**Kick-off: fixed indoor vacuum circuit breaker, 12 kV**

Our panel-building customers need a three-phase vacuum circuit breaker that bolts into a cabinet and switches feeders and transformers. It is a middle-priced product, 2,000 a year.

**Duty.** 12 kV, 1250 A, 50 Hz. It breaks 31.5 kA and carries it for 4 s. Insulation is tested at 42 kV for a minute and at 75 kV impulse. Bare live metal stays at least 120 mm in air from earth and from other phases. IEC 62271-100 applies, with 10,000 operations (class M2). The cabinet is dry, has still air, and can lose 250 W from the breaker.

**Fit.**
- Four M12 bolts come up from below on 520 x 275 mm.
- Phases are 210 mm apart.
- Busbars join at 237 and 512 mm above the base, on a plane 33 mm behind the rear bolts, each with one M16 screw.
- Overall limits are 700 mm wide, 480 deep and 610 high with everything stowed, and 120 kg. Installers have a hoist.

**Control.** The supply is 220 V, AC or DC, behind a 6 A fuse. The breaker must be ready to close again 15 s after closing. With the supply gone, one person must still be able to ready it, close it and open it, using no more than 150 N.

**Disconnector.** The panel's linkage ends in a rod with a 5 mm pin, 325 mm left of centre. It swings 36 degrees at 35 mm radius about a crosswise axis 476 mm above the base and 63 mm behind the front bolts, with up to 50 N. It must be blocked while the breaker is closed. Once worked, it must prevent closing.

**Service.** A worn phase is changed in the workshop without dismantling the other two.

**Maker.** A switchgear works. It can pay for moulds and small dies, but not for large press tools. Fitters assemble by hand.

**Design reasoning**

## What the cabinet already decides

Busbar heights, phase pitch and bolts are fixed. The terminals are 55 mm round, so the lower one's bare edge is at 237 - 27.5 = 209.5 mm. Earthed metal must stay 120 mm below that, so at most 89 mm of height is left under the poles.

## Fifty joules to close three poles

I choose a contact gap of 9 mm and 3.5 mm of further travel (wipe) that squeezes a contact spring. Each spring gives 2100 N as fitted and 300 N/mm, so about 3.1 kN presses each closed contact. Whether that holds it at the short-circuit peak of 2.5 x 31.5 = 79 kA is to be tested; if not, the contact springs must be stronger.

- Contact springs: 3 x 2.6 kN x 3.5 mm = 28 J.
- Opening spring, 530 to 1000 N over 29 mm: 22 J.

Closing therefore takes 50 J, in an estimated 30 ms. The same 50 J opens the breaker, so opening needs no supply.

## Options weighed

| Choice | Taken | Rejected, and why |
|---|---|---|
| Closing energy | Spring, charged slowly by motor or hand | Solenoid directly on the contacts: 50 J / 0.03 s = 1.7 kW. With the supply gone, a hand pushing with 150 N would have to move at 11 m/s. |
| Place of the mechanism | Box in front of the poles, 168 deep | Under the poles: 89 mm of height, but the flywheel alone is 146 across. |
| Pole insulation | Interrupter cast in epoxy | Bare interrupter: its live 83 mm cap would stand 95 mm from the box, 25 short of 120. |
| Last link to the poles | Crank near dead centre when closed | Crank square to its link at mid-stroke: about 180 N m on the shaft from the contacts instead of 68. |

## Poles that carry current and keep it in

Each interrupter has two alumina tubes with a floating shield between them. Silicone 3 mm thick cushions it inside the epoxy.

The tightest copper section in the stems is the moving one's end, where flats and a threaded insert leave 389 mm²: 1250 / 389 = 3.2 A/mm². At 31.5 kA for 4 s it warms by roughly 150 K. The stem moves, so a U of eighty 0.1 mm foils joins it to the lower terminal. Beside its window 416 mm² remain.

The insulating rod below keeps 121 mm of height between bare live metal above and bare earthed metal below, and has five sheds.

## From cam to contacts

The closing spring pulls from 430 to 2780 N over 50 mm, which stores 80 J. A cam presses a lever through 36 degrees, and two parallel links turn the main shaft. Three cranks of 30 mm drive rockers under the shelf, which lift the rods. The cam is steep until the contacts meet, then gentle against their springs.

When closed, each pole link passes only 7.5 mm from the shaft's axis: 3 x 3.0 kN x 7.5 mm = 68 N m. The opening spring adds 40 N m. The catch presses on its roller with a leverage of 52 mm, so it holds 108 / 0.052 = 2.1 kN. Its roller runs on needles, so a light half-shaft can release it by button or coil.

Two bought dampers stop the opening stroke. They share an estimated 46 J and are rated for 41 J each.

## Charging by motor or hand

Charging peaks at 47 N m on the cam shaft. A 15:36 chain drive cuts that to 20 N m, within the gear motor's 25. The handle works the same shaft through a ratchet. A sprag clutch lets it overrun the motor, and a backstop keeps the cam shaft from running back.

## Locking the disconnector

The linkage lowers a pin that blocks the closing half-shaft. While the breaker is closed, a bar lifted by the drive lever stands under the pin, which can then move only 1.5 mm. At 50 N on the linkage the bar carries 50 x 35 / 17 = 103 N.

## Pieces, and what their making asks

| Pieces | Material | Process | Effect on the shape |
|---|---|---|---|
| Sides, top, back, inner plates | S235 | Laser, fold, weld, powder-coat | Flat blanks and simple bends; no large press tools |
| Pole shelf | S355 | Laser, fold, weld | 5 mm, with slots for the rocker lugs |
| Bearing housings | S235 | Turn, weld, then line-bore | Seats line up despite weld distortion |
| Pole bodies, rods | Epoxy | Pressure gelation | The pole's core narrows upward and draws out of its foot |
| Interrupter tubes | Alumina | Press, fire, grind ends | Plain rings |
| Stems, contact cups | Oxygen-free copper | Turn | Stainless thread inserts, as brazing softens copper |
| Contact discs | Copper-chromium | Press, sinter | Slits pressed in |
| Shaft cranks and small levers | Cast steel | Investment casting | Hub and arm in one, bored afterwards |
| Pole and drive links, handle | S355 | Laser, ream, zinc | Constant thickness |
| Cam, latches, half-shafts | 42CrMo4 | Cast or machine, harden, grind | Ground bores or journals |
| Fascia, buttons, tray | ABS V0 | Injection moulding | Draft, thin walls |

Moulds and small dies are within the maker's means; the largest injection mould is the fascia's, for a part of 446 x 400 mm. The frame needs no press tools.

**Bought:** gear motor, chain, 6005 and needle bearings, sprag clutches, bushes, dampers, switches, counter, rail terminals and fasteners.

## Order of assembly

1. Weld the frame, line-bore and coat it; press in bearings and bushes.
2. Thread the main shaft through its cranks from the side and pin them. Fit rockers and links.
3. Fit latches, drive lever, cam shaft, hand drive, motor and releases.
4. Hook both main springs on slack, then stretch them with a jack screw and an eye bolt.
5. Bolt on the finished poles. Set gap and wipe by half turns of an M12 clevis (0.9 mm each), then pin it.
6. Fit terminals, interlock and wiring; test; hang the cover.

## Check against the brief

| Target | Verdict |
|---|---|
| Bolts, pitch, busbar joints | Met: M12 on 520 x 275, phases 210 apart, M16 joints 237 and 512 high, 33 behind the rear bolts |
| 700 x 480 x 610 mm | Met: 632 x 430 x 551, handle stowed |
| 120 kg | To be weighed; estimate 95 kg. Each side has a 32 mm lifting hole. |
| 120 mm in air | Met: 140 from lower terminal to shelf, 155 between phases, 121 along the rod even without its sheds |
| 42 kV, 75 kV | To be tested |
| 31.5 kA, 4 s | To be tested |
| 1250 A in still air | Temperature rise to be tested |
| 250 W | To be tested: 3 x 1250² x 45 microhms = 211 W, if each pole keeps to 45 |
| 220 V, AC or DC | To be tested on both, through the control board's rectifiers |
| 6 A fuse | Met in running: motor 0.4 A, each coil 0.5 A. The motor's starting current is to be tested. |
| Ready in 15 s | Met at rated voltage with the spring as drawn: 11 s, even if the wheel first turns once to find its notch. To be tested at 85% voltage with the stronger spring. |
| 150 N by hand, no supply | To be tested: 20 N m / 0.18 m = 111 N with the hand on the outer half of the grip, which leaves 39 N for friction, the handle's return spring and the stronger closing spring. Buttons close and open it; their force is to be measured. |
| Disconnector lock | Met both ways, if the buyer confirms that about 5 degrees of play (3 mm at the rod) while the breaker is closed don't part the disconnector. Once worked, it leaves the closing half-shaft under 1 of the 17 degrees it needs. Working force to be tested. |
| 10,000 operations | To be tested |
| Changing one phase | Met: four bolts and one pin, then reset gap and wipe |
| No large press tools | Met |
| Middle price | Not costed |

**Weak spot I don't accept**
- The flywheel finishes closing with an estimated 10 J in hand, and under 4 J if the spring is also a tenth weak; if it stalled, the backstop would hold the contacts half closed, where neither button nor coil could open them. Before release the closing spring must be made stronger, until it passes closing tests even when weakened, which takes some of the 39 N left at the handle and of the 5 N m left at the motor; if either runs out, the chain must gear down further. It also drives the cam faster, so the same tests must show that the catch, which has only about 11 ms even now, still falls in with the spring at full strength; otherwise the catch spring must be stronger too. The model still has the weaker 80 J spring.

**Weak spots I accept**
- The dampers keep 1 mm of stroke in reserve.
- Each millimetre of contact wear costs 300 N of contact force until the clevis is reset.
- Fitters must pick shims, and need a special pronged tube to tighten the rod without twisting the bellows.

design.py (build123d, millimetres) builds the pieces and their assembly, and ends with product, the parts list, where each made piece names the folder of its shop programs. Its other words: bodies: what moves as one, the first standing still; joins: how the copies of a body hold; joints: a tree, each at 0 in the pose drawn; after: joints that move first; stops: copies that meet at the end of a range; loops: pins that close a linkage; couples: gears, screws, belts and cables; followers: pushed along until they touch; springs: their two ends; order: each copy with the way it comes from, and how far; show: about six seconds of the product at work; stands: false if it is held, hung or bolted down; mounted: what a wall, door or bench holds; pushed: stays until it is moved on; yearly: how many are made in a year; spec: the ratings, loads, sizes and flows of such a product; drives: what moves each axis; tools: tool points with their payload; harnesses: wires and cables with their ends, holds and runs, cut to length; fills: oil, gas, sand, potting or vacuum in a vessel, not drawn. Part 1 of 7:

FILE: design.py
"""Indoor 12 kV, 1250 A, 31.5 kA vacuum circuit breaker: fixed type, embedded poles, spring mechanism. Drawn open and discharged."""

import math

from build123d import *


# A pair of numbers is (y, z), seen from the right; angles run from +y toward +z.

# ---- Frame
SIDE_X, FRAME_T, SHELF_T, SHELF_BEND, PLATE_T = 292, 4, 5, 7.5, 6
BACK_T = 3
INSIDE_X = SIDE_X - FRAME_T
TOP_Z, BOX_Y, REAR_Y, SHELF_Z = 435, 168, 397, 69
ROOF_Z, UNDER_Z = TOP_Z - FRAME_T, SHELF_Z - SHELF_T
KNEE_Z, SHELF_Y, HEEL_R = 231, 208, 8  # the back slants from the knee down to the shelf
LIP_Y, LIP_Z = 6, 413
SIDE_FRONT_Y, FLANGE_W, FLANGE_RISE, RAIL_H, SKIRT_Z = 2.5, 52, 20, 32, 10
ROD_HOLE_D, LUG_ROOT_W, LUG_END_W, LUG_DROP, LUG_TAB, WELD_PLAY = 80, 48, 28, 15, (6, 19), 0.1
MID_IN, OUT_IN = 47, 132  # inner faces of the middle and outer plates
MID_OUT, OUT_OUT = MID_IN + PLATE_T, OUT_IN + PLATE_T
HAND_HOLES = {"flags": (30, 145, 325, 380), "cam": (26, 88, 30, 225), "crank": (108, 185, 22, 74), "chain": (48, 112, 150, 245)}  # in the plates
FIXING_X, FIXING_YS = 260, (90, 365)  # four M12 on 520 x 275
LIFT_HOLE, LIFT_D = (132, 405), 32
SIGHT_HOLE, SIGHT_D = (31, 309), 28
ROD_ACCESS, ROD_ACCESS_D, LUG_ACCESS, LUG_ACCESS_D = (302, 53), 16, (234, 46), 12
SPARE_HOLES = [(84, 366), (132, 251), (132, 192), (82, 74), (20, 248), (20, 292)]
SIDE_BOSSES, BOSS_D, BOSS_H, BOSS_SEAT_D = [(280, 60), (346, 60)], 14, 5, 10
SHAFT_CAP_D, SHAFT_CAP_T = 48, 2
CAP_LEDGE, CAP_BARB_W, SHAFT_ENTRY_D = FRAME_T + 0.15, 28, 20  # a shaft cap's barb, and the holes for the light shafts and their reamers
LABEL, LABEL_SIZE = (135, 368), (30, 34)
EARTH_X, EARTH_Z, EARTH_PAD_D, EARTH_PAD_T, EARTH_SEAT_D, EARTH_SEAT_L = 100, 34, 32, 3, 20, 12
HOOK_XS, HOOK_Y, HOOK_W, HOOK_SLOT_L, HOOK_SLOT_W = (-245.5, 245.5), 20, 30, 42, 6  # the cover hangs in two slots of the top
HOOK_DROP = 8
TOP_SCREWS = [(-36, 29), (20, 29)]
RATING_PLATE, RATING_SIZE, RATING_T = (206, 77), (84, 50), 0.5

# ---- Cover and fascia
COVER_W, COVER_T, COVER_Z, COVER_LAP, COVER_SIDE_Z = 588, 1.5, 11, 14, 402
COVER_SCREW_X, COVER_SCREW_Z = 279, 23
FASCIA_W, FASCIA_H, FASCIA_D, FASCIA_Z, WALL, DRAFT, SLIM_DRAFT = 446, 400, 16, 29, 2.5, 1, 0.6
FASCIA_SCREWS = [(x, z) for x in (-205, 205) for z in (55, 225, 395)]
WINDOW_X, WINDOW_W = -97, 34
WINDOWS = [(340, 22, 8), (263, 22, 8), (174, 14, 5)]  # position, spring, counter: height above the base, opening, depth
BAND_Z, BAND_H, BAND_X, RIB_PITCH, NAME_X, PLINTH_Z = 375.5, 39, 128, 8, 179, 43
FIELD_LINES, LINE_W, LINE_DEPTH, LINE_ROOT, RIBS, RIB_W, RIB_H, RIB_ROOT = (-116, -74, -44, 44, 108), 1, 0.5, 0.3, 5, 4.4, 1.5, 0.5
FASCIA_CORNER, FASCIA_EDGE, FRAME_WALL, SCREW_BOSS, ROOT_R = 3, 1.5, 1.6, (7.6, 3.1), 0.7
BUTTON_X, BUTTON_Z, BUTTON_W, BUTTON_H, BUTTON_TRAVEL, BUTTON_BRACKET_T, BUTTON_GAP = 26, 341, 30, 32, 8, 3, 1.4
ROD_D, ROD_SPIGOT_D, ROD_SPIGOT_L, KNURL_RISE, BUTTON_COIL = 6, 4.5, 9, 0.06, (9, 0.7)
ROD_PLAY = 0.1  # 0.06 is left once the rod is plated and its sleeve pressed in
BUTTON_Y, SLEEVE_Y, WEB_Y = -9, 7, 11  # the button's spring seat, the guide sleeve's face, the bracket's web
BUTTON_WALL, BUTTON_RIM, BUTTON_TOP, BUTTON_CROWN, BUTTON_EDGE, BUTTON_STEM_D = 2.4, -2, 10.5, 62, 1, 7
BUTTON_STEM = SLEEVE_Y - BUTTON_Y - BUTTON_TRAVEL
HANDLE_X, SLOT_W, SLOT_Z = 77, 26, (59, 302)

# ---- On top
STRIP_X, STRIP_Y, STRIP_L, STRIP_W = -224, 76, 352, 32
TERMINALS, TERMINAL_W, END_CLAMP_W = 50, 6.5, 9
MARKER_SEAT, MARKER_T = [(0, 35), (3, 39)], 0.4  # the slanted front edge of the blocks
TERMINAL_GROUPS = [range(6, 14), range(24, 36), range(39, 51)]  # the control circuits, and the free contacts
TERMINAL_XS = {n: STRIP_X + END_CLAMP_W + (n - 0.5) * TERMINAL_W for n in range(1, TERMINALS + 1)}
WIRE_HOLES, TOP_GROMMET_D, WIRE_WAY, BAY_GROMMET_D = [(-163, 126), (-26, 126), (71, 126)], 22, (105, 409), 30
MOUNT_W, MOUNT_H = 19, 4.5  # a cable tie's mount
STRIP_SCREW_XS = (-200, 104)
INTERLOCK, INTERLOCK_XS, INTERLOCK_D = (153, 476), (-335, 264), 10
BRACKET_XS, BRACKET_T, BRACKET_W, BRACKET_FOOT = (-217, 252), 2.5, 32, 28
BRACKET_HOLES = [(19, -7), (19, 7)]
END_LEVER_X, TAB_W, TAB_T, TAB_SEAT, TAB_ANGLE, INTERLOCK_SWING = -325, 16, 3, 3, 30, 36
TAB_HEEL, END_LEVER_L, END_LEVER_EYE, END_LEVER_EYE_D, LOCK_TAB_L, LOCK_TAB_SLOT = 7, 44, 35, 5, 29, (16.2, 23.6)
TAB_SEAT_W, SPLIT_PIN_D = TAB_W + 0.2, 3.2
LOCK_PIN_X, LOCK_PIN_Y, LOCK_PIN_Z, LOCK_PIN_TOP, LOCK_COLLAR_D, LOCK_COLLAR_H = 98, 136, 374, 508, 8, 8.6
LOCK_NUT_H, LOCK_THREAD_L, LOCK_COIL = 7, 32, (10, 1.2)
LOCK_FOOT, LOCK_CRANK, LOCK_BAR_X, LOCK_BAR_W, LOCK_POST_Z, LOCK_BAR_HEAD = (17, 8), (15, -18), 96, 12, 345, (23, 8, 50)  # the bar that locks the pin while the breaker is closed
SLEEVE_D, SLEEVE_FLANGE, SLEEVE_FIT, SLEEVE_L, LOCK_GUIDE_L, ROD_GROOVE = 10, (14, 4), 0.03, 12, 46, (5, 0.75)
LOCK_COLLAR_Z = INTERLOCK[1] + TAB_SEAT / math.cos(math.radians(TAB_ANGLE)) + (INTERLOCK[0] - LOCK_PIN_Y - LOCK_COLLAR_D / 2) * math.tan(math.radians(TAB_ANGLE))
LOCK_SPRING_Z = TOP_Z + SLEEVE_FLANGE[1]
SPLIT_PIN_XS = (BRACKET_XS[0] - BRACKET_T - SPLIT_PIN_D / 2, BRACKET_XS[1] + BRACKET_T + SPLIT_PIN_D / 2)

# ---- Poles
POLE_PITCH, POLE_Y, POLE_D = 210, 305, 120
POLE_XS = (-POLE_PITCH, 0, POLE_PITCH)
LOWER_Z, UPPER_Z, SHOULDER_Z, SHOULDER_SLOPE, SHOULDER_R, BLEND_R, ARM_EDGE_R = 237, 512, 504, 12, 8, 4, 6
ARM_D, ARM_L, TERMINAL_D, TERMINAL_Y = 78, 92, 55, 93
FOOT_W, FOOT_FRONT, FOOT_REAR, FOOT_H, FOOT_CORNER = 132, -66, 92, 43, 10
SHED_ZS, SHED_T, SHED, SPINE = (131, 156, 181), 16, (78, 87, 16), (68, 81, 13)  # width, reach to the rear and corner
FOOT_RIB_ZS, FOOT_RIB_T, FOOT_RIB = (90, 104), 10, (128, 100, 12)
FOOT_BOLTS = [(x, y) for x in (-50, 50) for y in (-47, 63)]
CAVITY_D, CAVITY_TOP, CREEP_GROOVE, CREEP_DEPTH, CREEP_LIP = 96, 300, (52, 56), 36, 10  # a groove in the foot lengthens the creepage inside to 225
GAP, WIPE = 9, 3.5
BOTTLE_D, BOTTLE_Z, ENVELOPE_L, SHIELD_RING_T, SHIELD_RING_H, CAP_H, CAP_T, CUSHION_T = 88, 326, 70, 0.5, 5.5, 13, 1, 3
BOTTLE_H = 2 * ENVELOPE_L + SHIELD_RING_T
STEM_D, STEM_Z, STEM_KEY, NECK_D, SPIGOT_D, SEAT_R, SEAT_Z = 28, 271, 12.5, 36, 20, 22, 490
CONTACT_D, CONTACT_Z, DISC_T, CUP_H, CUP_FLOOR, CUP_WALL = 58, 394, 4, 20, 5, 9
BELLOWS_Z, BELLOWS_L, BELLOWS_D, BELLOWS_ROOT_D = BOTTLE_Z - CAP_H + CAP_T, 50, 52, 38
FOIL_W, FOIL_T, FOIL_PLAN_D, FOIL_PAD, FOIL_WINDOW_D = 84, 8, 90, 16, 32
TONGUE_Y, TONGUE_DROP, TONGUE_THREAD_L, FOIL_SCREWS = 23, 2, 17, [(-11, 33), (11, 33)]
STEM_STUD_L, STEM_STUD_IN, CONICAL_WASHER, STEM_NUT = 65, 22, (29, 13, 3), (18, 10.8)
HOLDING_PLATE_W, HOLDING_PLATE_T, HOLDING_NOTCH = 30, 3, (41, 10)  # the root and the width of its notches
TONGUE_Z, HOLDING_PLATE_Z = LOWER_Z - TONGUE_DROP, STEM_Z - FOIL_T - HOLDING_PLATE_T
STEM_NUT_Z = HOLDING_PLATE_Z - CONICAL_WASHER[2] - STEM_NUT[1]
ROD_CUP_Z, ROD_Z, ROD_H, ROD_STUD_Z, RING_NUT_H, PLUNGER_FLANGE, CONTACT_SPRING_L = 72, 84, 121, 176, 10, 6, 60
SUPPORT_D, SPIGOT_L, SLITS, SLIT_W, SLIT_FLOOR, SLIT_ANGLE, SLIT_Z, SLIT_MOUTH = 28, CUP_FLOOR + 1.5, 6, 1.5, 15, 25, 14, 32
END_CAP, ARC_SHIELD, BELLOWS_SHIELD, ARC_SHIELD_Z = (83, CAP_H, NECK_D), (70, 85, 54), (58, 22, STEM_D + 0.1), BOTTLE_Z + BOTTLE_H - 22  # diameter, depth, hole
CURL_R, CURL_LEG, THROAT_R, THROAT_DEPTH = 1.5, 1, 3, 5  # the rims of the shields
GUIDE_FLANGE, GUIDE_L, GUIDE_PLAY = (43, 2.2), 22, 0.4
STEM_FLAT_L, BUSBAR_THREAD_L, INSERT_THREAD_L = 67, 32, 21
STEM_BORE, STEM_BORE_L, STEM_INSERT_SINK = 16, 28, 0.2  # the insert lies below the stem's face, so that the copper bears
SCREW_SEAT_D, SCREW_SEAT, PLUG_SEAT, PLUG_D, PLUG_H, TERMINAL_FLAT_Y, TONGUE_ROOT = 31, 2, 20, 32, 8, 26, CAVITY_D / 2 + 4
TERMINAL_GROOVES, TERMINAL_NOSE, ENVELOPE_T = (42, 58, 74), 25, 5
ROD_CORE_R, ROD_SHED_R, ROD_NECK_R, ROD_SHED_ZS, ROD_CUP_R, ROD_THREAD_L = 30, 40, 17, range(14, 100, 20), 24, 22
ROD_COLLAR_R, ROD_COLLAR_H, ROD_COLLAR_FLATS, ROD_FLAT_H = 26, 10, 46, 11
RING_NUT_D, SPRING_BORE, CONTACT_COIL, SPANNER_HOLE_D, SPANNER_HOLES = 42, 38.5, (37.5, 7.5), 3, [(0, -16.5), (0, 16.5)]
PLUNGER_D, PLUNGER_FLANGE_D, PLUNGER_GUIDE_D, PLUNGER_FLATS, PLUNGER_THREAD_L = 26, SPRING_BORE - 0.2, 21.5, (22, 12), 19
FORK_END, FORK_W, FORK_DEPTH, CLEVIS_SHOULDER, CLEVIS_TIP, CLEVIS_NUT, CLEVIS_SETTING = 10, 10.5, 24.5, 19, 44, (18, 6), 28

# ---- Axes, shafts and hubs of the mechanism
MAIN, LEVER, CAM, DRIVE, ROCKER = (141, 126), (141, 226), (88, 280), (45, 65.4), (234, 32)
TRIP, CLOSE, CATCH, LATCH = (35, 321), (111, 361), (56, 260), (148, 335)
POSITION_FLAG, CHARGE_FLAG, COUNTER = (48, 340), (50, 250), (22, 174)
SHAFT_D, LIGHT_SHAFT_D, HALF_SHAFT_D, PIN_D, ROLLER_PIN_D, PLAY = 25, 15, 12, 10, 12, 0.05
BUSH_SEAT_D, RELEASE_SEAT_D, EYE_SEAT_D, BUSH_FIT, BUSH_FLANGE_T = LIGHT_SHAFT_D + 2, HALF_SHAFT_D + 2, PIN_D + 2, 0.06, 1
END_FLOAT, LEVER_SHIM, RELEASE_SHIM = 0.4, (21, LIGHT_SHAFT_D, 1), (18, HALF_SHAFT_D, 0.5)  # the shims are picked to suit the coated frame, for a float of 0.3 to 0.5
HOUSING_D, HOUSING_PILOT_D, BEARING_FIT, END_SHOULDER = 56, 51, 0.02, 3
MAIN_END = INSIDE_X - END_SHOULDER
BEARING_D, BEARING_W, BEARING_SHOULDER_D = 47, 12, 40  # 6005
BACKSTOP_D, BACKSTOP_W, BACKSTOP_RACE_D, BACKSTOP_HOUSING_D, BACKSTOP_PILOT_D = 52, 15, 36, 64, 60  # CSK25P
KEY_W, KEY_H, KEY_L, KEY_FLOOR = 8, 5, 14, 9.4  # DIN 6885-3
RING_GROOVE, RING_D, RING_SLOT = 22.5, 29, 1.3  # a crescent ring, which goes on from the side
HUB_D, HUB_L, HUB_PIN, HUB_PIN_D, ARM_T, LINK_T, LINK_X = 38, 28, 19, 8, 10, 5, 5.5
SMALL_HUB_D, LIGHT_HUB_D, LOBE_HUB_D, LEVER_PIN_D, CAST_R, LEAD_IN = 20, 22, 36, 4, 2, 0.5

# ---- Main shaft, drive lever and linkage
SWING, OVERSWING, ARM_R, ARM_ANGLE, ARM_ROOT, ARM_END = 36, 2, 55, 162, 20, 11
CRANK_R, CRANK_ROOT, POLE_LINK_L, ROCKER_FRONT, ROCKER_TILT, ROCKER_SWAY = 30, 19.5, 73, 74, 5, 0.3
POLE_LINK_W, DRIVE_LINK_W, ROCKER_W, ROCKER_END_W = 20, 22, 30, 22
CAM_ROLLER_D, CATCH_ROLLER_D, STOP_ROLLER_D, STOP_ARM_R, STOP_BAR_D = 26, 22, 16, 40, 12
CATCH_ROLLER_W, NEEDLE_D, NEEDLE_W, NEEDLE_PLAY = 10.8, 16, 10, 0.02  # HK 1210
CHEEK_XS, CHEEK_T, CHEEK_ROOT, CHEEK_END, LEVER_HUB_D, LEVER_PIN_X, SHAFT_PIN_D = (-17, 26), 6, 18, 11.5, 24, 18, 5
DAMPER_ARM_X, DAMPER_PITCH, DAMPER_BLOCK_Z, DAMPER_BLOCK_T, DAMPER_BLOCK_RIM = 244, 34, 185, 12, 20
DAMPER_ROLLER_D, DAMPER_ROLLER_W, DAMPER_NUT, DAMPER_STROKE = 22, 20, (24, 6), 11.5  # the stop bar is met 1 before the dampers' own end
INERTIA_X, INERTIA_T, INERTIA_HUB_D, INERTIA_R, INERTIA_ARC = -105, 20, 44, 118, (196, 272)
SWITCH_DRIVE, SWITCH_DRIVE_XS = (10, 6), (OUT_OUT - 1, OUT_OUT + 10)  # diameter and flats of the end that turns the auxiliary switch

# ---- Cam shaft
CHARGED, RISE_FROM, RISE_TO, NOSE_AT, CAM_SPARE = 188, 190, 304, 345, 0.6  # degrees of the cam shaft; spare lift in degrees of the lever
CAM_SLOPES = [(RISE_FROM, 0), (216, 8), (236, 8), (250, 3), (294, 3), (RISE_TO, 0)]  # turn and relative slope: steep until the contacts touch, gentle against their springs
CAM_THROAT = (16, -24)  # the hollow behind the cam's nose
STOP_ARM_X, STOP_ARM_L, STOP_ARM_PIN, CLOSING_CRANK_T, COLLAR_PIN, PINION_PIN = -29, 23, 15, 20, 8, 7
FLYWHEEL_D, FLYWHEEL_NECK, FLYWHEEL_NOTCH = 146, 40, 20

# ---- Springs and their anchors
THROW, SPRING_ANGLE, SPRING_REACH, CLOSING_CRANK_X, CLOSING_SPRING_X, ANCHOR_D, CRANK_PIN_D = 25, 263, 257, -172, -212, 20, 16
OPENING_ARM_X, OPENING_SPRING_X, OPENING_ANCHOR, PEG_D, PEG_END_X = 139, 171, (88, 338), 16.5, 177
SPRING_ARM = (50, 184)  # radius and angle
CLOSING_COIL, OPENING_COIL, HANDLE_COIL, CATCH_COIL = (72, 11), (40, 6), (12, 1.4), (12, 1.8)  # outside diameter and wire of the springs that pull
CRANK_FLATS, CRANK_COLLAR_L, CRANK_THREAD_L = 30, 10, 19
CRANK_HEAD_D, CRANK_PIN_L, POST_D, POST_L, POST_HEAD_D = 24, 48.5, 8, 40, 9
CRANK_GROOVE, ANCHOR_GROOVE, PEG_GROOVE, POST_GROOVE = 44, 18.5, 12, 5  # the seats of their hooks
SHEAVE_D, SHEAVE_W, SHEAVE_BORE, SHEAVE_THROAT = 49, 16, 22, CLOSING_COIL[1] + 0.5  # it runs on an HK 1616
JACK_T, JACK_W, JACK_SPAN, JACK_TRAVEL, JACK_SCREW_L = 20, 40, (-16, 55), 31, 50  # the block whose screw stretches the closing spring
EYE_D, EYE_W, EYE_BOLT_L, EYE_SAG, EYE_BRACKET_Z, EYE_BRACKET_W, EYE_NUTS = 18, 9, 80, 0.2, 362, 22, (6.8, 4)  # the bolt that stretches the opening spring
KEEPER_D, KEEPER_T, KEEPER_THREAD_L = 24, 2, 12  # a large washer keeps each main spring's hook on when it whips
POST_FLATS, PEG_FLATS, PEG_THREAD_L, LOCK_WASHER_T, GRIP_HOLE_D = 10, 17, 12, 2.2, 3.2
CATCH_EAR, CATCH_EAR_R, CATCH_ANCHOR = (22, 200), 7, (40, 195)  # radius and angle of the peg for the reset spring
HANDLE_PEG_D, CATCH_PEG_D, NECKED_LS, NECK_END = 6, 8, (20, 32), 6  # grooved pins with a neck for a hook
NECK_DS, NECK_WS = {6: 4.2, 8: 5.6}, {6: 1.6, 8: 2}
TANG, TANG_D = (9, 11), 2.5  # a return spring's coil radius and leg; the holes for its tangs
TANG_WIRE, TANG_BEND, TANG_TURNS, TANG_LEVEL, TANG_TIPS = 1.2, 1.8, 2, 0.9, (-4, 9.5)
LATCH_TANG, FLAG_TANG, BLOCK_TANG = 255, 30, 272

# ---- Chain, hand drive and guards
CHAIN_PITCH, CHAIN_LINKS, PINION_TEETH, WHEEL_TEETH, CHAIN_X, TOOTH_T = 9.525, 72, 15, 36, 104, 5.3  # 06B-1
WHEEL_X, WHEEL_L, COLLAR_X, PINION_X, RATCHET_X = CHAIN_X - TOOTH_T / 2, 20, 70, 81.5, 54.5
WHEEL_HUB_D, WHEEL_BORE, WHEEL_WEB_D, WHEEL_WEB_T, PINION_HUB_D, ROLLER_SEAT_R, ADDENDUM = 40, 28, 96, 7, 30, 3.25, 2.5
RATCHET_TEETH, RATCHET_ROOT, RATCHET_TIP, PAWL_PIVOT, HOLDING_ANGLE, PAWL_LIFT, NOTCH_RAKE = 15, 20, 26, (26, 30), -96, 16, 7
RATCHET_FLATS, RATCHET_CORNER, RATCHET_RIM, COLLAR_RIM, TOOTH_ROOT_R, PAWL_RAKE = 13, 1, (3.5, 13.5), (17, 27), 2.1, 25
HAND_SPARE, HAND_RIDE = 3.5, 2.7  # degrees by which the hand pawl comes back past its tooth, and by which the next one then lifts it
HANDLE_T, HANDLE_W, HANDLE_ANGLE, HANDLE_KNEE, GRIP_ANGLE, GRIP_BAR, HANDLE_SWING, GRIP_SCREWS = 8, 16, 119, 74, 95, 140, 55, (72, 112)
GRIP_SPAN, GRIP_W, GRIP_RIM, GRIP_CREST = (6, 161.3), 22.4, -5, [(0, 11), (92, 18.5, 300), (165, 12.2)]
GRIP_PILOT_D, GRIP_PILOT_END, REST_POST_D, REST_POST_L, HANDLE_STOP_W = 2.3, 14.8, 12, 29, 12
MOTOR_SCREWS = [(u, v) for u in (-26, 26) for v in (-26, 26)]
GUARD_X, GUARD_Y, GUARD_ZS, GUARD_T, GUARD_SCREWS, CLINCH_D = 94, 7, (34, 305), 1.5, [(22, 130), (22, 280)], 5.4
GUARD_LEGS, PAWL_SWEEP = (72, 31), 59
PAN_YS, PAN_Z, PAN_TOP, PAN_SCREWS = (35, 203), 0.5, 16.5, [(85, 11), (185, 11)]

# ---- Latches and releases
STUD_GAP, LATCH_T, LATCH_HUB_R, LATCH_STOP_R, LATCH_STOP_D, CATCH_STOP_D, STOP_PIN_D = 5.1, 8, 11, 24, 9, 10, 5
STUD_COLLAR_D, STUD_THREAD_L, STUD_KEY = 16, 15.5, 4
PIN_GROOVE, SHAFT_GROOVE, CLIP_END = (8, 1.05), (9, 1.15), 3  # for DIN 6799 clips on 10 and 12; from the clip to the end
RELEASE_SWING, RELEASE_SPARE, RELEASE_W, RELEASE_L, RELEASE_T, NOTCH_W, TRIP_LEVER_W, TAIL_GAP = 17, 6, 14, 27, 5, 11, 20, 0.5
BLOCK_X, BLOCK_SWING, BLOCK_STEP, FINGER_ANGLE = 113.5, 8, 3.5, 75  # the lever that bars closing while the breaker is closed

# ---- Trip and closing solenoids
COIL_R, COIL_REACH, COIL_STROKE, COIL_AXIS = 22, 45, 9, 20  # from the half-shaft to the axis and to the middle; the axis above the plate
YOKE_L, YOKE_W, YOKE_H, YOKE_T, YOKE_SCREWS = 56, 36, 32, 3, [(-12, 13), (12, -13)]
ARMATURE_D, CORE_END, CORE_NOSE, CONE_DS, CONE_ANGLE, CONE_RELIEF, RESIDUAL_GAP = 12, -4, 3, (11, 5), 20, 1, 0.3
PUSH_PIN_D, PUSH_PIN_TIP, PUSH_PIN_SPIGOT, PUSH_PIN_GROOVE = 4, 7.5 - COIL_REACH, 3, (3.2, 0.65)
COIL_BUSH_D, COIL_BUSH_L, COIL_BUSH_FLANGE, ARMATURE_COIL, ARMATURE_SPRING_L = 14, 8, (18, 3), (15, 1), 18
BOBBIN_D, BOBBIN_W, BOBBIN_T, BOBBIN_COLLAR_D, BOBBIN_LUG, BOBBIN_PLAY = 14.6, 33.8, 1.5, 17, (18, 16, 22), 0.1  # the lug's width, foot and top
WINDING_D, WINDING_L, LEAD_D, LEAD_END, COIL_FORCE = 33.4, 42, 1.2, (6, 1.6), 30  # newtons at least, at the start of the stroke
COIL_TURNS, COIL_WIRE, COIL_OHMS, CONTROL_VOLTS, MOTOR_AMPS = 8900, 0.18, 460, 220, 0.4
COIL_AMPS = round(CONTROL_VOLTS / COIL_OHMS, 2)
SPADE_W, SPADE_T, SPADE_ROOT, SPADE_NECK, SPADE_BARB, SPADE_DETENT, SPADE_Z = 4.8, 0.8, 4, 2, 0.04, 6.6, -22.7  # tab 4.8 x 0.8 to IEC 61210

# ---- Indicators
LOBE_X, LOBE_DROP, LOBE_THROAT, FLAG_SWING, FLAG_LINK_T, COUNTER_BRACKET_T = -122, 185, 100, 25, 3, 2
FLAG_CRANK_T, FLAG_CRANK_L, FLAG_CRANK_PIN, FLAG_INSERT_D, FLAG_INSERT_L = 4, 12.5, (8.2, -30), 5, 6
FLAG_LINK_W, FLAG_LINK_EYE, POSITION_ARC, CHARGE_ARC = 11.2, 5.2, (166 - SWING, 196), (153, 183 + FLAG_SWING)
FLAG_HUB_D, FLAG_REACH, CHARGE_FLAG_W, FLAG_TAIL, FLAG_TAIL_W, FLAG_NOSE, FLAG_NOSE_R = 15.5, 4, 54, (15, -4, 5), 28, (38, 10), 1
FLAG_CRANK, COUNTER_CRANK, FLAG_X = (18, 21), (20, 276), -MID_OUT - STUD_GAP - LATCH_T  # radius and angle; the cranks' face

# ---- Controls
BOARD_SCREWS, BOARD_MIDDLE, BOARD_SIZE, TRAY_H = [(35, 379), (35, 207), (102.5, 293)], (70, 293), (96, 200), 12
TRAY_FLOOR, TRAY_RIM, BOARD_T, BOARD_CORNER, HEADER_V = 4, TRAY_H + 2, 1.6, 2, 70
BOARD_PINS = ["SHUT", "READY", "CLOSE+", "CLOSE_A", "CLOSE_B", "CLOSE-", "CLOSE-", "COIL", "TRIP+", "TRIP_A", "TRIP_B", "TRIP-", "MOTOR+", "MOTOR_A", "MOTOR_B", "MOTOR-"]
DECKS, DECK_PITCH, DECK_TOP, CLAMP_PITCH = 8, 11, 26, 9  # the auxiliary switch
DECK_XS = [18.5 + k * DECK_PITCH for k in range(DECKS)]
MOTOR_TABS, TAB_PITCH, TAB_L = (33, 104), 10, 8

# ---- Bought units
CIRCLIP_T = 1.2  # ring thickness
CIRCLIP_LUG = 4.4  # height of the lugs, across the ring
CIRCLIP_B = 3  # ring's width opposite the gap
CIRCLIP_HOLE = 2  # plier holes
CIRCLIP_WIDE = 4  # width of a lug, along the ring
CIRCLIP_GROOVE = 23.9  # groove diameter
CIRCLIP_GAP = 4.2  # gap between the lugs, fitted
ABSORBER_D = 20  # body thread
ABSORBER_PITCH = 1.5  # its pitch
ABSORBER_L = 79  # body length
ABSORBER_STROKE = 12.5  # stroke
ABSORBER_ROD = 6.3  # rod diameter
ABSORBER_CAP = 15  # button diameter
ABSORBER_CH = 7  # button height
CLUTCH_D, CLUTCH_BORE, CLUTCH_L = 40, 17, 12
CLUTCH_CUP_D, CLUTCH_SEAT_D = 50, CLUTCH_D - 0.03  # N6
CUP_BUSH_D, CUP_BUSH_FLANGE = 55, (61, 2)
CLUTCH_RING_T, CLUTCH_GROOVE = 1.75, 42.5  # DIN 472
CLEARANCE = {3: 3.4, 4: 4.5, 5: 5.5, 6: 6.6, 8: 9, 10: 11, 12: 13.5}  # holes for screws, ISO 273 medium
PITCHES = {3: 0.5, 4: 0.7, 5: 0.8, 6: 1, 8: 1.25, 10: 1.5, 12: 1.75, 16: 2, 20: 1.5, 42: 1.5}


# ---- Plane geometry
def polar(radius, angle, centre=(0, 0)):
    return (centre[0] + radius * math.cos(math.radians(angle)), centre[1] + radius * math.sin(math.radians(angle)))


def less(p, q):
    return (p[0] - q[0], p[1] - q[1])


def heading(p, q):
    return math.degrees(math.atan2(q[1] - p[1], q[0] - p[0]))


def swung(p, angle, centre=(0, 0)):
    """The place of the point p of a piece that is turned by angle and has its origin at centre."""
    return polar(math.hypot(*p), heading((0, 0), p) + angle, centre)


def meet(p, r, q, s, side):
    """The point r from p and s from q, to the left (1) or right (-1) of the line from p to q."""
    d = math.dist(p, q)
    return polar(r, heading(p, q) + side * math.degrees(math.acos((r * r + d * d - s * s) / (2 * r * d))), p)


def pitch_radius(teeth):
    return CHAIN_PITCH / 2 / math.sin(math.pi / teeth)


def hook_ends(coil, p, first_d, q, second_d):
    """The middle of a spring's wire behind each of the two pins that it is hooked on."""
    return polar((first_d + coil[1]) / 2, heading(q, p), p), polar((second_d + coil[1]) / 2, heading(p, q), q)


def lever_tang(angle):
    return polar(math.hypot(*TANG), angle)


def carrier_tang(pivot, angle, turns):
    """The hole for the fixed tang of a return spring that turns its lever left (1) or right (-1)."""
    return polar(math.hypot(*TANG), angle + 2 * turns * heading((0, 0), TANG), pivot)


# ---- Places that follow from the sizes
ROCKER_REAR = POLE_Y - ROCKER[0]
LUG_XS = [x + u for x in POLE_XS for u in (-LINK_X - LINK_T, LINK_X)]
ROCKER_EYE = (ROCKER_REAR, ROCKER_REAR + ROCKER_SWAY)
ROCKER_PIN = polar(ROCKER_FRONT, 180 - ROCKER_TILT, ROCKER)
ROD_PIN = (POLE_Y, ROCKER[1] - ROCKER_REAR * math.tan(math.radians(ROCKER_TILT)))
PLUNGER_Z = ROD_PIN[1] + CLEVIS_SETTING
CRANK_PIN = meet(MAIN, CRANK_R, ROCKER_PIN, POLE_LINK_L, -1)
CRANK_ANGLE = heading(MAIN, CRANK_PIN)
ARM_PIN, ROLLER, ROLLER_SHUT = polar(ARM_R, ARM_ANGLE, MAIN), polar(ARM_R, ARM_ANGLE, LEVER), polar(ARM_R, ARM_ANGLE + SWING, LEVER)
ARM_EDGE = ARM_ANGLE - math.degrees(math.acos((ARM_ROOT - ARM_END) / ARM_R))
OPEN_STOP = swung((ARM_ROOT + STOP_BAR_D / 2, 30), ARM_EDGE, MAIN)
CRANK_EDGE = CRANK_ANGLE + math.degrees(math.acos((CRANK_ROOT - ARM_END) / CRANK_R))
SHUT_STOP = swung((CRANK_ROOT + STOP_BAR_D / 2, -23), CRANK_EDGE + SWING + OVERSWING, MAIN)
CATCH_FACE, LATCH_FACE, LATCH_LAND = 128, 50, 2.5  # the rollers press along these angles, and so turn catch and latch out
CATCH_CORNER = swung((CATCH_ROLLER_D / 2, -LATCH_LAND), CATCH_FACE, ROLLER_SHUT)
CATCH_SWING = heading(CATCH, CATCH_CORNER) - heading(CATCH, meet(CATCH, math.dist(CATCH, CATCH_CORNER), LEVER, ARM_R + CATCH_ROLLER_D / 2, -1))
CATCH_TAIL = heading(CATCH, TRIP) + math.degrees(math.asin((HALF_SHAFT_D / 2 + 0.2) / math.dist(CATCH, TRIP)))
LATCH_TAIL = heading(LATCH, CLOSE) - math.degrees(math.asin((HALF_SHAFT_D / 2 + 0.2) / math.dist(LATCH, CLOSE)))
CATCH_RANGE, LATCH_RANGE = [4 * math.degrees(math.asin((d - STOP_PIN_D) / 4 / LATCH_STOP_R)) for d in (CATCH_STOP_D, LATCH_STOP_D)]
CATCH_EYE, LATCH_EYE = CATCH_TAIL + 4, LATCH_TAIL - 6  # where the hole for the stop pin lies in each tail
CATCH_STOP, LATCH_STOP = polar(LATCH_STOP_R, CATCH_EYE - CATCH_RANGE / 2, CATCH), polar(LATCH_STOP_R, LATCH_EYE + LATCH_RANGE / 2, LATCH)
COIL_LEVER, TRIP_LEVER = -10, 10 - RELEASE_SWING  # either lever lies 10 degrees off level while its half-shaft holds
TRIP_STOPS = [swung((24, -5), TRIP_LEVER - RELEASE_SPARE, TRIP), swung((24, 5), TRIP_LEVER + RELEASE_SWING, TRIP)]
CLOSE_STOPS = [swung((24, -5), COIL_LEVER, CLOSE), swung((24, 5), COIL_LEVER + RELEASE_SWING + RELEASE_SPARE, CLOSE)]
TRIP_COIL, CLOSE_COIL = (TRIP[0] + COIL_R, TRIP[1] + COIL_REACH), (CLOSE[0] + COIL_R, CLOSE[1] - COIL_REACH)
YOKE_INSIDE, CORE_TIP, COIL_BUSH_SEAT = YOKE_L / 2 - YOKE_T, -YOKE_L / 2 - CORE_NOSE, YOKE_L / 2 + COIL_BUSH_FLANGE[1]
ARMATURE_FACE = CORE_END + COIL_STROKE + RESIDUAL_GAP
CONE_L = (CONE_DS[0] - CONE_DS[1]) / 2 / math.tan(math.radians(CONE_ANGLE))
ARMATURE_TIP = ARMATURE_FACE - CONE_L
ARMATURE_CLIP, SPADE_XS = COIL_BUSH_SEAT + ARMATURE_SPRING_L, (-TAB_PITCH / 2, TAB_PITCH / 2)
THROW_PIN, SPRING_ANCHOR = polar(THROW, SPRING_ANGLE, CAM), polar(SPRING_REACH, SPRING_ANGLE, CAM)
WHEEL_PAWL, HAND_PAWL, HOLDING_PAWL = swung(PAWL_PIVOT, 0, CAM), swung(PAWL_PIVOT, -HAND_SPARE, DRIVE), swung(PAWL_PIVOT, HOLDING_ANGLE, DRIVE)
HAND_ANGLE = -HAND_SPARE - HAND_RIDE
KNOCK_OFF, HANDLE_ANCHOR, HANDLE_PEG = polar(56, CHARGED + 25, CAM), (100, 175), polar(36, HANDLE_ANGLE, DRIVE)
HANDLE_REST = swung((66, -(HANDLE_W + REST_POST_D) / 2), HANDLE_ANGLE, DRIVE)
SPRING_PIN = polar(*SPRING_ARM, MAIN)
PEG = (OPENING_ARM_X + ARM_T, SPRING_PIN, 1)
KNEE, HANDLE_SPRING_X = polar(HANDLE_KNEE, HANDLE_ANGLE, DRIVE), HANDLE_X + 10
CLOSING_HOOKS = hook_ends(CLOSING_COIL, THROW_PIN, CRANK_GROOVE, SPRING_ANCHOR, ANCHOR_GROOVE)
OPENING_HOOKS = hook_ends(OPENING_COIL, SPRING_PIN, PEG_GROOVE, OPENING_ANCHOR, -OPENING_COIL[1] - 2 * EYE_SAG)
CATCH_PEG = swung(polar(*CATCH_EAR), -CATCH_SWING, CATCH)
CATCH_SPRING_X = MID_IN - STUD_GAP - NECKED_LS[0] + NECK_END
CATCH_HOOKS = hook_ends(CATCH_COIL, CATCH_PEG, NECK_DS[CATCH_PEG_D], CATCH_ANCHOR, NECK_DS[CATCH_PEG_D])
HANDLE_HOOKS = hook_ends(HANDLE_COIL, HANDLE_PEG, NECK_DS[HANDLE_PEG_D], HANDLE_ANCHOR, POST_GROOVE)
LOBE_H = math.dist(swung(FLAG_NOSE, -FLAG_SWING, CHARGE_FLAG), CAM) - FLAG_NOSE_R
MICROSWITCH, SWITCH_TRAVEL = swung((28.7, FLAG_TAIL[1] - 9.05), -FLAG_SWING, CHARGE_FLAG), 1.7
MICROSWITCH_HOLES, MICROSWITCH_T, SWITCH_PAD_T = [(-11.1, 5.15), (11.1, -5.15)], 10.3, 3
SWITCHES = (1, 2, 3)  # stops the motor, allows closing, signals that the spring is charged
SWITCH_SCREWS = [swung(p, -FLAG_SWING, MICROSWITCH) for p in MICROSWITCH_HOLES]
COUNTER_Z = COUNTER[1] - 13
COUNTER_SCREWS, COUNTER_BRACKET_SCREWS = [(WINDOW_X - 10, 22), (WINDOW_X + 10, 22)], [(16, COUNTER_Z - 18), (30, COUNTER_Z - 18)]
TRIP_COIL_SCREWS, CLOSE_COIL_SCREWS = [[(y + u, z + way * v) for u, v in YOKE_SCREWS] for (y, z), way in ((TRIP_COIL, 1), (CLOSE_COIL, -1))]
AUXILIARY_SCREWS = [(LEVER[0], LEVER[1] + s * 16) for s in (-1, 1)]
BRACKET_SCREWS = [(x + s * u, INTERLOCK[0] + v) for x, s in zip(BRACKET_XS, (-1, 1)) for u, v in BRACKET_HOLES]
DAMPER_X, DAMPER_Z = DAMPER_ARM_X + ARM_T / 2, ARM_PIN[1] + DAMPER_ROLLER_D / 2
DAMPER_HOLES = [(s * DAMPER_PITCH / 2, 0) for s in (-1, 1)]
DAMPER_XS = [DAMPER_X + u for u, _ in DAMPER_HOLES]
DAMPER_ROD_Z = DAMPER_Z + ABSORBER_CH + ABSORBER_STROKE + 3
CIRCLIP_X, CLUTCH_X, HANDLE_FACE = MID_OUT + BEARING_W, OUT_OUT - 4 - CLUTCH_L, HANDLE_X - HANDLE_T / 2
HEXAGON_X, HEXAGON_END, FLAG_CRANK_EYES = RATCHET_X - 0.3, HANDLE_FACE - 0.2, [polar(*arm) for arm in (FLAG_CRANK, COUNTER_CRANK)]
MAIN_PIN_XS = [x - ARM_T / 2 + HUB_PIN for x in POLE_XS] + [OPENING_ARM_X + HUB_PIN, DAMPER_ARM_X + HUB_PIN, INERTIA_X + INERTIA_T / 2]
CAM_PIN_XS = [CLOSING_CRANK_X + CLOSING_CRANK_T / 2, LOBE_X + HUB_PIN, STOP_ARM_X + STOP_ARM_PIN, HUB_PIN - ARM_T / 2, COLLAR_X + COLLAR_PIN]
OUTER_LEVER_X, RELEASE_CLIP_X = OUT_OUT + STUD_GAP, OUT_IN - BUSH_FLANGE_T - RELEASE_SHIM[2] - END_FLOAT
RELEASE_LEVERS = [  # shaft, left face, angle
    (TRIP, BUTTON_X - 7.5, TRIP_LEVER + 90),  # trip button
    (CLOSE, LOCK_BAR_X - 2 - RELEASE_W, 0),  # interlock pin
    (CLOSE, OUTER_LEVER_X, COIL_LEVER),  # return spring and stops
    (CLOSE, BLOCK_X, 270),  # blocking lever
]
BELL_CRANK_XS = (-BUTTON_X - 6.5, MID_IN - COIL_AXIS + RELEASE_W / 2)
RELEASE_PINS = [(shaft, x + RELEASE_W / 2, angle + 90) for shaft, x, angle in [(TRIP, OUTER_LEVER_X, TRIP_LEVER), *RELEASE_LEVERS]] + [(CLOSE, 0, COIL_LEVER)]
LEVER_SHAFT_PINS = [(SHAFT_PIN_D, LEVER_PIN_X, 0), (LEVER_PIN_D, FLAG_X + FLAG_CRANK_PIN[0], FLAG_CRANK_PIN[1]), (LEVER_PIN_D, BLOCK_X + RELEASE_W / 2, FINGER_ANGLE + 90), (LEVER_PIN_D, LOCK_BAR_X - FLAG_CRANK_PIN[0], LOCK_CRANK[1])]
LOCK_EYE = polar(*LOCK_CRANK, LEVER)
LOCK_POST = (LOCK_EYE[0], LOCK_POST_Z)
KEY_X = (BACKSTOP_W - KEY_L) / 2 - CIRCLIP_X
KEYSEAT_XS = (KEY_X - BACKSTOP_W - 1, KEY_X + KEY_L)  # the key is laid in beside the backstop, and slid under it

CUT = Mode.SUBTRACT
UP = (Align.CENTER, Align.CENTER, Align.MIN)


# ---- Sketches and features that many pieces share
def outline(points):
    """A face through corners (u, v) or (u, v, radius)."""
    corners = []
    for before, here, after in zip(points[-1:] + points[:-1], points, points[1:] + points[:1]):
        p = Vector(here[:2])
        if len(here) < 3:
            corners.append((p, None, p))
            continue
        a, b = (Vector(before[:2]) - p).normalized(), (Vector(after[:2]) - p).normalized()
        half = math.acos(a.dot(b)) / 2
        run = here[2] / math.tan(half)
        corners.append((p + a * run, p + (a + b).normalized() * here[2] * (1 / math.sin(half) - 1), p + b * run))
    edges = []
    for (start, middle, end), following in zip(corners, corners[1:] + corners[:1]):
        if middle is not None:
            edges.append(Edge.make_three_point_arc(start, middle, end))
        if (following[0] - end).length > 1e-6:
            edges.append(Edge.make_line(end, following[0]))
    return Face(Wire(edges))


def oblong(u0, u1, v0, v1, radius=0):
    return outline([(u, v, radius) if radius else (u, v) for u, v in ((u0, v0), (u1, v0), (u1, v1), (u0, v1))])


def panel(middle, size, radius=0):
    return oblong(middle[0] - size[0] / 2, middle[0] + size[0] / 2, middle[1] - size[1] / 2, middle[1] + size[1] / 2, radius)


def hull(p, r, q, s):
    """Two circles and the tangents between them: the outline of a link or lever."""
    along = heading(p, q)
    out = math.degrees(math.acos((r - s) / math.dist(p, q)))
    a, b, c, d = polar(r, along - out, p), polar(s, along - out, q), polar(s, along + out, q), polar(r, along + out, p)
    return Face(Wire([Edge.make_line(a, b), Edge.make_three_point_arc(b, polar(s, along, q), c), Edge.make_line(c, d), Edge.make_three_point_arc(d, polar(-r, along, p), a)]))


def folded(points, t, inside=None):
    """The section of a sheet that lies to the left of these corners; the bends' inside radius is its thickness, unless given."""
    r = inside or t
    ways = [heading(p, q) for p, q in zip(points, points[1:])]
    near, far = [points[0]], [polar(t, ways[0] + 90, points[0])]
    for p, a, b in zip(points[1:], ways, ways[1:]):
        bend = (b - a + 180) % 360 - 180
        near.append((*p, r + t if bend > 0 else r))
        far.append((*polar(t / math.cos(math.radians(bend / 2)), a + bend / 2 + 90, p), r if bend > 0 else r + t))
    return outline(near + [points[-1], polar(t, ways[-1] + 90, points[-1])] + far[::-1])


def hexagon(flats, *radius):
    return outline([(*polar(flats / math.sqrt(3), 60 * k), *radius) for k in range(6)])


def slab(face, start, end, mode=Mode.ADD, on=Plane.XY):
    """Extrudes a sketch from start to end along the normal of its plane."""
    extrude(on.offset(start) * face, amount=end - start, dir=on.z_dir, mode=mode)


def drafted(face, start, end, mode=Mode.ADD, on=Plane.XY, angle=DRAFT):
    """Extrudes a sketch that narrows from start to end."""
    extrude(on.offset(start) * face, amount=abs(end - start), dir=on.z_dir * math.copysign(1, end - start), taper=angle, mode=mode)


def tapered(first, start, second, end, mode=Mode.ADD):
    loft([Plane.XY.offset(start) * first, Plane.XY.offset(end) * second], ruled=True, mode=mode)


def turned(points, mode=Mode.ADD, on=Plane.XY):
    """Revolves corners (radius, height) about the normal of a plane."""
    revolve(on * (Plane.XZ * outline(points)), Axis(on.origin, on.z_dir), mode=mode)


def disc(d, start, end, *places, mode=Mode.ADD, on=Plane.XY):
    with Locations(*[on.location * Pos(u, v, start) for u, v in places or [(0, 0)]]):
        Cylinder(d / 2, end - start, align=UP, mode=mode)


def cone(d, tip, root, *places, mode=Mode.ADD):
    """A moulded boss or the hole of a core pin: d at its tip, and wider by its draft at the root."""
    wide = d / 2 + abs(root - tip) * math.tan(math.radians(DRAFT))
    for place in places or [(0, 0)]:
        turned([(0, tip), (d / 2, tip), (wide, root), (0, root)], mode, Plane(origin=place))


def drill(d, *places, on=Plane.XY):
    disc(d, -700, 700, *places, mode=CUT, on=on)


def cross_drill(d, height, angle=0):
    drill(d, on=Plane(origin=(0, 0, height), z_dir=(*polar(1, angle), 0)))


def bar(d, start, end, edge=0.5):
    """Round bar with both ends chamfered."""
    turned([(0, start), (d / 2 - edge, start), (d / 2, start + edge), (d / 2, end - edge), (d / 2 - edge, end), (0, end)])


def groove(d, start, width):
    turned([(d / 2, start), (d / 2 + 4, start), (d / 2 + 4, start + width), (d / 2, start + width)], CUT)


def two_flats(across, d, start, end):
    for s in (-1, 1):
        slab(oblong(s * across / 2, s * d, -d, d), start, end, CUT)


def centre_hole(end, out=1):
    turned([(0, end - 2 * out), (1.15, end), (0, end)], CUT)


def screw_end(d, shoulder, tip):
    """A threaded end with its chamfer, and a relief at the shoulder."""
    r, pitch = d / 2, PITCHES[d]
    depth, way = round(0.7 * pitch, 1), math.copysign(1, tip - shoulder)
    neck = shoulder + way * pitch
    turned([(0, shoulder), (r - depth, shoulder), (r - depth, neck), (r, neck + way * depth), (r, tip - way * depth), (r - depth, tip), (0, tip)])


def blind_thread(d, mouth, end, on=Plane.XY):
    """A tapped hole that is countersunk, and drilled two pitches deeper."""
    r, pitch, way = d / 2, PITCHES[d], math.copysign(1, end - mouth)
    core, floor = r - pitch / 2, end + 2 * way * pitch
    turned([(0, mouth), (r + LEAD_IN, mouth), (r, mouth + way * LEAD_IN), (r, end), (core, end), (core, floor), (0, floor + way * core * math.tan(math.radians(20)))], CUT, on)


def bore(d, start, end):
    """A hole along the axis with a lead-in at each end."""
    r = d / 2
    turned([(0, start), (r + LEAD_IN, start), (r, start + LEAD_IN), (r, end - LEAD_IN), (r + LEAD_IN, end), (0, end)], CUT)

def blended(radius, *faces):
    """One outline from several, with its inside corners rounded."""
    with BuildSketch(mode=Mode.PRIVATE) as sketch:
        add(faces)
        whole = sketch.face()
        hollow = [v for v in sketch.vertices() if sum(whole.is_inside((*polar(0.1, a + 1, (v.X, v.Y)), 0)) for a in range(0, 360, 6)) > 31]
        if hollow:
            fillet(hollow, radius)
    return sketch.face()


def inside_edges(shape, height, axis=Axis.Z):
    """The inside corners at the foot of all that stands on the flat faces at this height."""
    found = []
    for face in shape.faces().filter_by(axis).filter_by_position(axis, height - 0.01, height + 0.01):
        up = face.normal_at()
        found += [e for e in face.edges() if any(shape.is_inside(e @ 0.5 + (up + s * up.cross(e % 0.5)) * 0.1) for s in (-1, 1))]
    return found


def ring(outside, bore, length):
    with BuildPart() as part:
        disc(outside, 0, length)
        drill(bore)
    return part.part


def rearward(z):
    """The plane of a terminal: its normal points to the rear, at this height."""
    return Plane(origin=(0, 0, z), x_dir=(0, 0, -1), z_dir=(0, 1, 0))


# ---- Frame
def side_plate(side):
    """An L-shaped side, its outer face on x = 0, with a foot folded inward."""
    inward = -side
    with BuildPart() as part:
        corner = (SHELF_Y - SHELF_T * (SHELF_Y - BOX_Y) / (KNEE_Z - UNDER_Z), SHELF_Z, HEEL_R)
        front = [(LIP_Y + FRAME_T, ROOF_Z, FRAME_T), (LIP_Y + FRAME_T, LIP_Z), (SIDE_FRONT_Y, LIP_Z), (SIDE_FRONT_Y, FLANGE_RISE)]
        slab(outline([(REAR_Y, FLANGE_RISE), (REAR_Y, SHELF_Z, 4), corner, (BOX_Y, KNEE_Z), (BOX_Y, ROOF_Z), *front]), 0, inward * FRAME_T, on=Plane.YZ)
        slab(folded([(0, FLANGE_RISE), (0, 0), (inward * FLANGE_W, 0)][::inward], FRAME_T), -REAR_Y, -SIDE_FRONT_Y, on=Plane.XZ)
        for d, places in ((LIFT_D, [LIFT_HOLE]), (BEARING_SHOULDER_D, [MAIN]), (ROD_ACCESS_D, [ROD_ACCESS]), (LUG_ACCESS_D, [LUG_ACCESS]), (BOSS_SEAT_D, SIDE_BOSSES)):
            drill(d, *places, on=Plane.YZ)
        if side < 0:
            drill(SIGHT_D, SIGHT_HOLE, on=Plane.YZ)
            drill(CLEARANCE[4], *BOARD_SCREWS, *SPARE_HOLES, on=Plane.YZ)
        else:
            drill(BEARING_SHOULDER_D, CAM, on=Plane.YZ)  # the upper shafts go in here
            drill(SHAFT_ENTRY_D, LEVER, CLOSE, TRIP, DRIVE, on=Plane.YZ)
        drill(CLEARANCE[12], *[(inward * (SIDE_X - FIXING_X), y) for y in FIXING_YS])
    return part.part


def make_left_side():
    return side_plate(-1)


def make_right_side():
    return side_plate(1)


def make_top_plate():
    with BuildPart() as part:
        slab(folded([(BOX_Y, 0), (LIP_Y, 0), (LIP_Y, LIP_Z - TOP_Z)], FRAME_T), -SIDE_X, SIDE_X, on=Plane.YZ)
        for x in HOOK_XS:
            slab(panel((x, HOOK_Y), (HOOK_SLOT_L, HOOK_SLOT_W), HOOK_SLOT_W / 2), -FRAME_T, 0, CUT)
        drill(CLEARANCE[8], *TOP_SCREWS)
        drill(TOP_GROMMET_D, *WIRE_HOLES)
        drill(SLEEVE_D, (LOCK_PIN_X, LOCK_PIN_Y))
        drill(5, *BRACKET_SCREWS)  # M5
        drill(4, *[(x, STRIP_Y + STRIP_W / 2) for x in STRIP_SCREW_XS])  # M4
    return part.part


def back_section():
    return folded([(SHELF_Y, UNDER_Z), (BOX_Y, KNEE_Z), (BOX_Y, ROOF_Z)], BACK_T)


def make_back_wall():
    with BuildPart() as part:
        slab(back_section(), -INSIDE_X, INSIDE_X, on=Plane.YZ)
    return part.part


def make_pole_shelf():
    with BuildPart() as part:
        slab(folded([(REAR_Y, SKIRT_Z), (REAR_Y, SHELF_Z), (SHELF_Y, SHELF_Z)], SHELF_T, SHELF_BEND), -INSIDE_X, INSIDE_X, on=Plane.YZ)
        drill(ROD_HOLE_D, *[(x, POLE_Y) for x in POLE_XS])
        drill(CLEARANCE[10], *[(x + u, POLE_Y + v) for x in POLE_XS for u, v in FOOT_BOLTS])
        drill(EARTH_SEAT_D, (EARTH_X, EARTH_Z), on=Plane.XZ)
        for x in LUG_XS:  # the tabs of the rocker lugs stand in these, under the poles
            slab(oblong(x - WELD_PLAY, x + LINK_T + WELD_PLAY, ROCKER[0] + LUG_TAB[0] - WELD_PLAY, ROCKER[0] + LUG_TAB[1] + WELD_PLAY), UNDER_Z, SHELF_Z, CUT)
    return part.part


def make_front_rail():
    with BuildPart() as part:
        slab(folded([(COVER_T, RAIL_H), (COVER_T, 0), (COVER_T + RAIL_H, 0)], FRAME_T), -INSIDE_X, INSIDE_X, on=Plane.YZ)
        with Locations((-SIDE_X, 0, 0), (SIDE_X, 0, 0)):
            Box(2 * FLANGE_W + 1, 4 * RAIL_H, 20, mode=CUT)  # clears the feet of the sides
        drill(CLEARANCE[6], *[(s * COVER_SCREW_X, COVER_SCREW_Z) for s in (-1, 1)], on=Plane.XZ)
    return part.part


def inner_plate(rib, hand_holes, holes):
    """A wall between two bays; with a rib it runs on under the shelf."""
    front, rear = COVER_T + FRAME_T, BOX_Y - BACK_T
    slant = heading((SHELF_Y, UNDER_Z), (BOX_Y, KNEE_Z))
    heel = polar(BACK_T, slant + 90, (SHELF_Y, UNDER_Z))
    knee = (rear, KNEE_Z - BACK_T * math.tan(math.radians((slant - 90) / 2)), 2 * BACK_T)
    tail = [(REAR_Y - SHELF_T, SKIRT_Z + 2), (REAR_Y - SHELF_T, UNDER_Z, SHELF_BEND + 1), (SHELF_Y, UNDER_Z)] if rib else []
    nose = [(LIP_Y + FRAME_T, ROOF_Z, FRAME_T + 1), (LIP_Y + FRAME_T, LIP_Z - 3), (front, LIP_Z - 8)]
    with BuildPart() as part:
        slab(outline([(front, FRAME_T, FRAME_T + 1), (heel[0], FRAME_T), *tail, heel, knee, (rear, ROOF_Z, 6), *nose]), 0, PLATE_T)
        drill(BAY_GROMMET_D, WIRE_WAY)
        for name in hand_holes:
            slab(oblong(*HAND_HOLES[name], 15), 0, PLATE_T, CUT)
        for d, places in holes:
            drill(d, *places)
    return part.part


def make_left_outer_plate():
    plate = inner_plate(True, ["flags"], [
        (BEARING_SHOULDER_D, [MAIN]),  # for the boring bar
        (HOUSING_PILOT_D, [CAM]),
        (PIN_D, [CHARGE_FLAG]),  # M10
        (TANG_D, [carrier_tang(CHARGE_FLAG, FLAG_TANG - FLAG_SWING, 1)]),
        (CLEARANCE[3], SWITCH_SCREWS[:1]),
        (CLEARANCE[5], SWITCH_SCREWS[1:]),  # the switches swivel on their front screw, which sets their travel by 1 each way
        (4, COUNTER_BRACKET_SCREWS + PAN_SCREWS),  # M4
    ])
    r = ANCHOR_D / 2 + 2 * WELD_PLAY
    with BuildPart() as part:
        add(plate)
        slab(hull(polar(2 * WELD_PLAY, SPRING_ANGLE, SPRING_ANCHOR), r, (SPRING_ANCHOR[0], -r), r), 0, PLATE_T, CUT)  # the anchor bar rocks in this slot
    return part.part
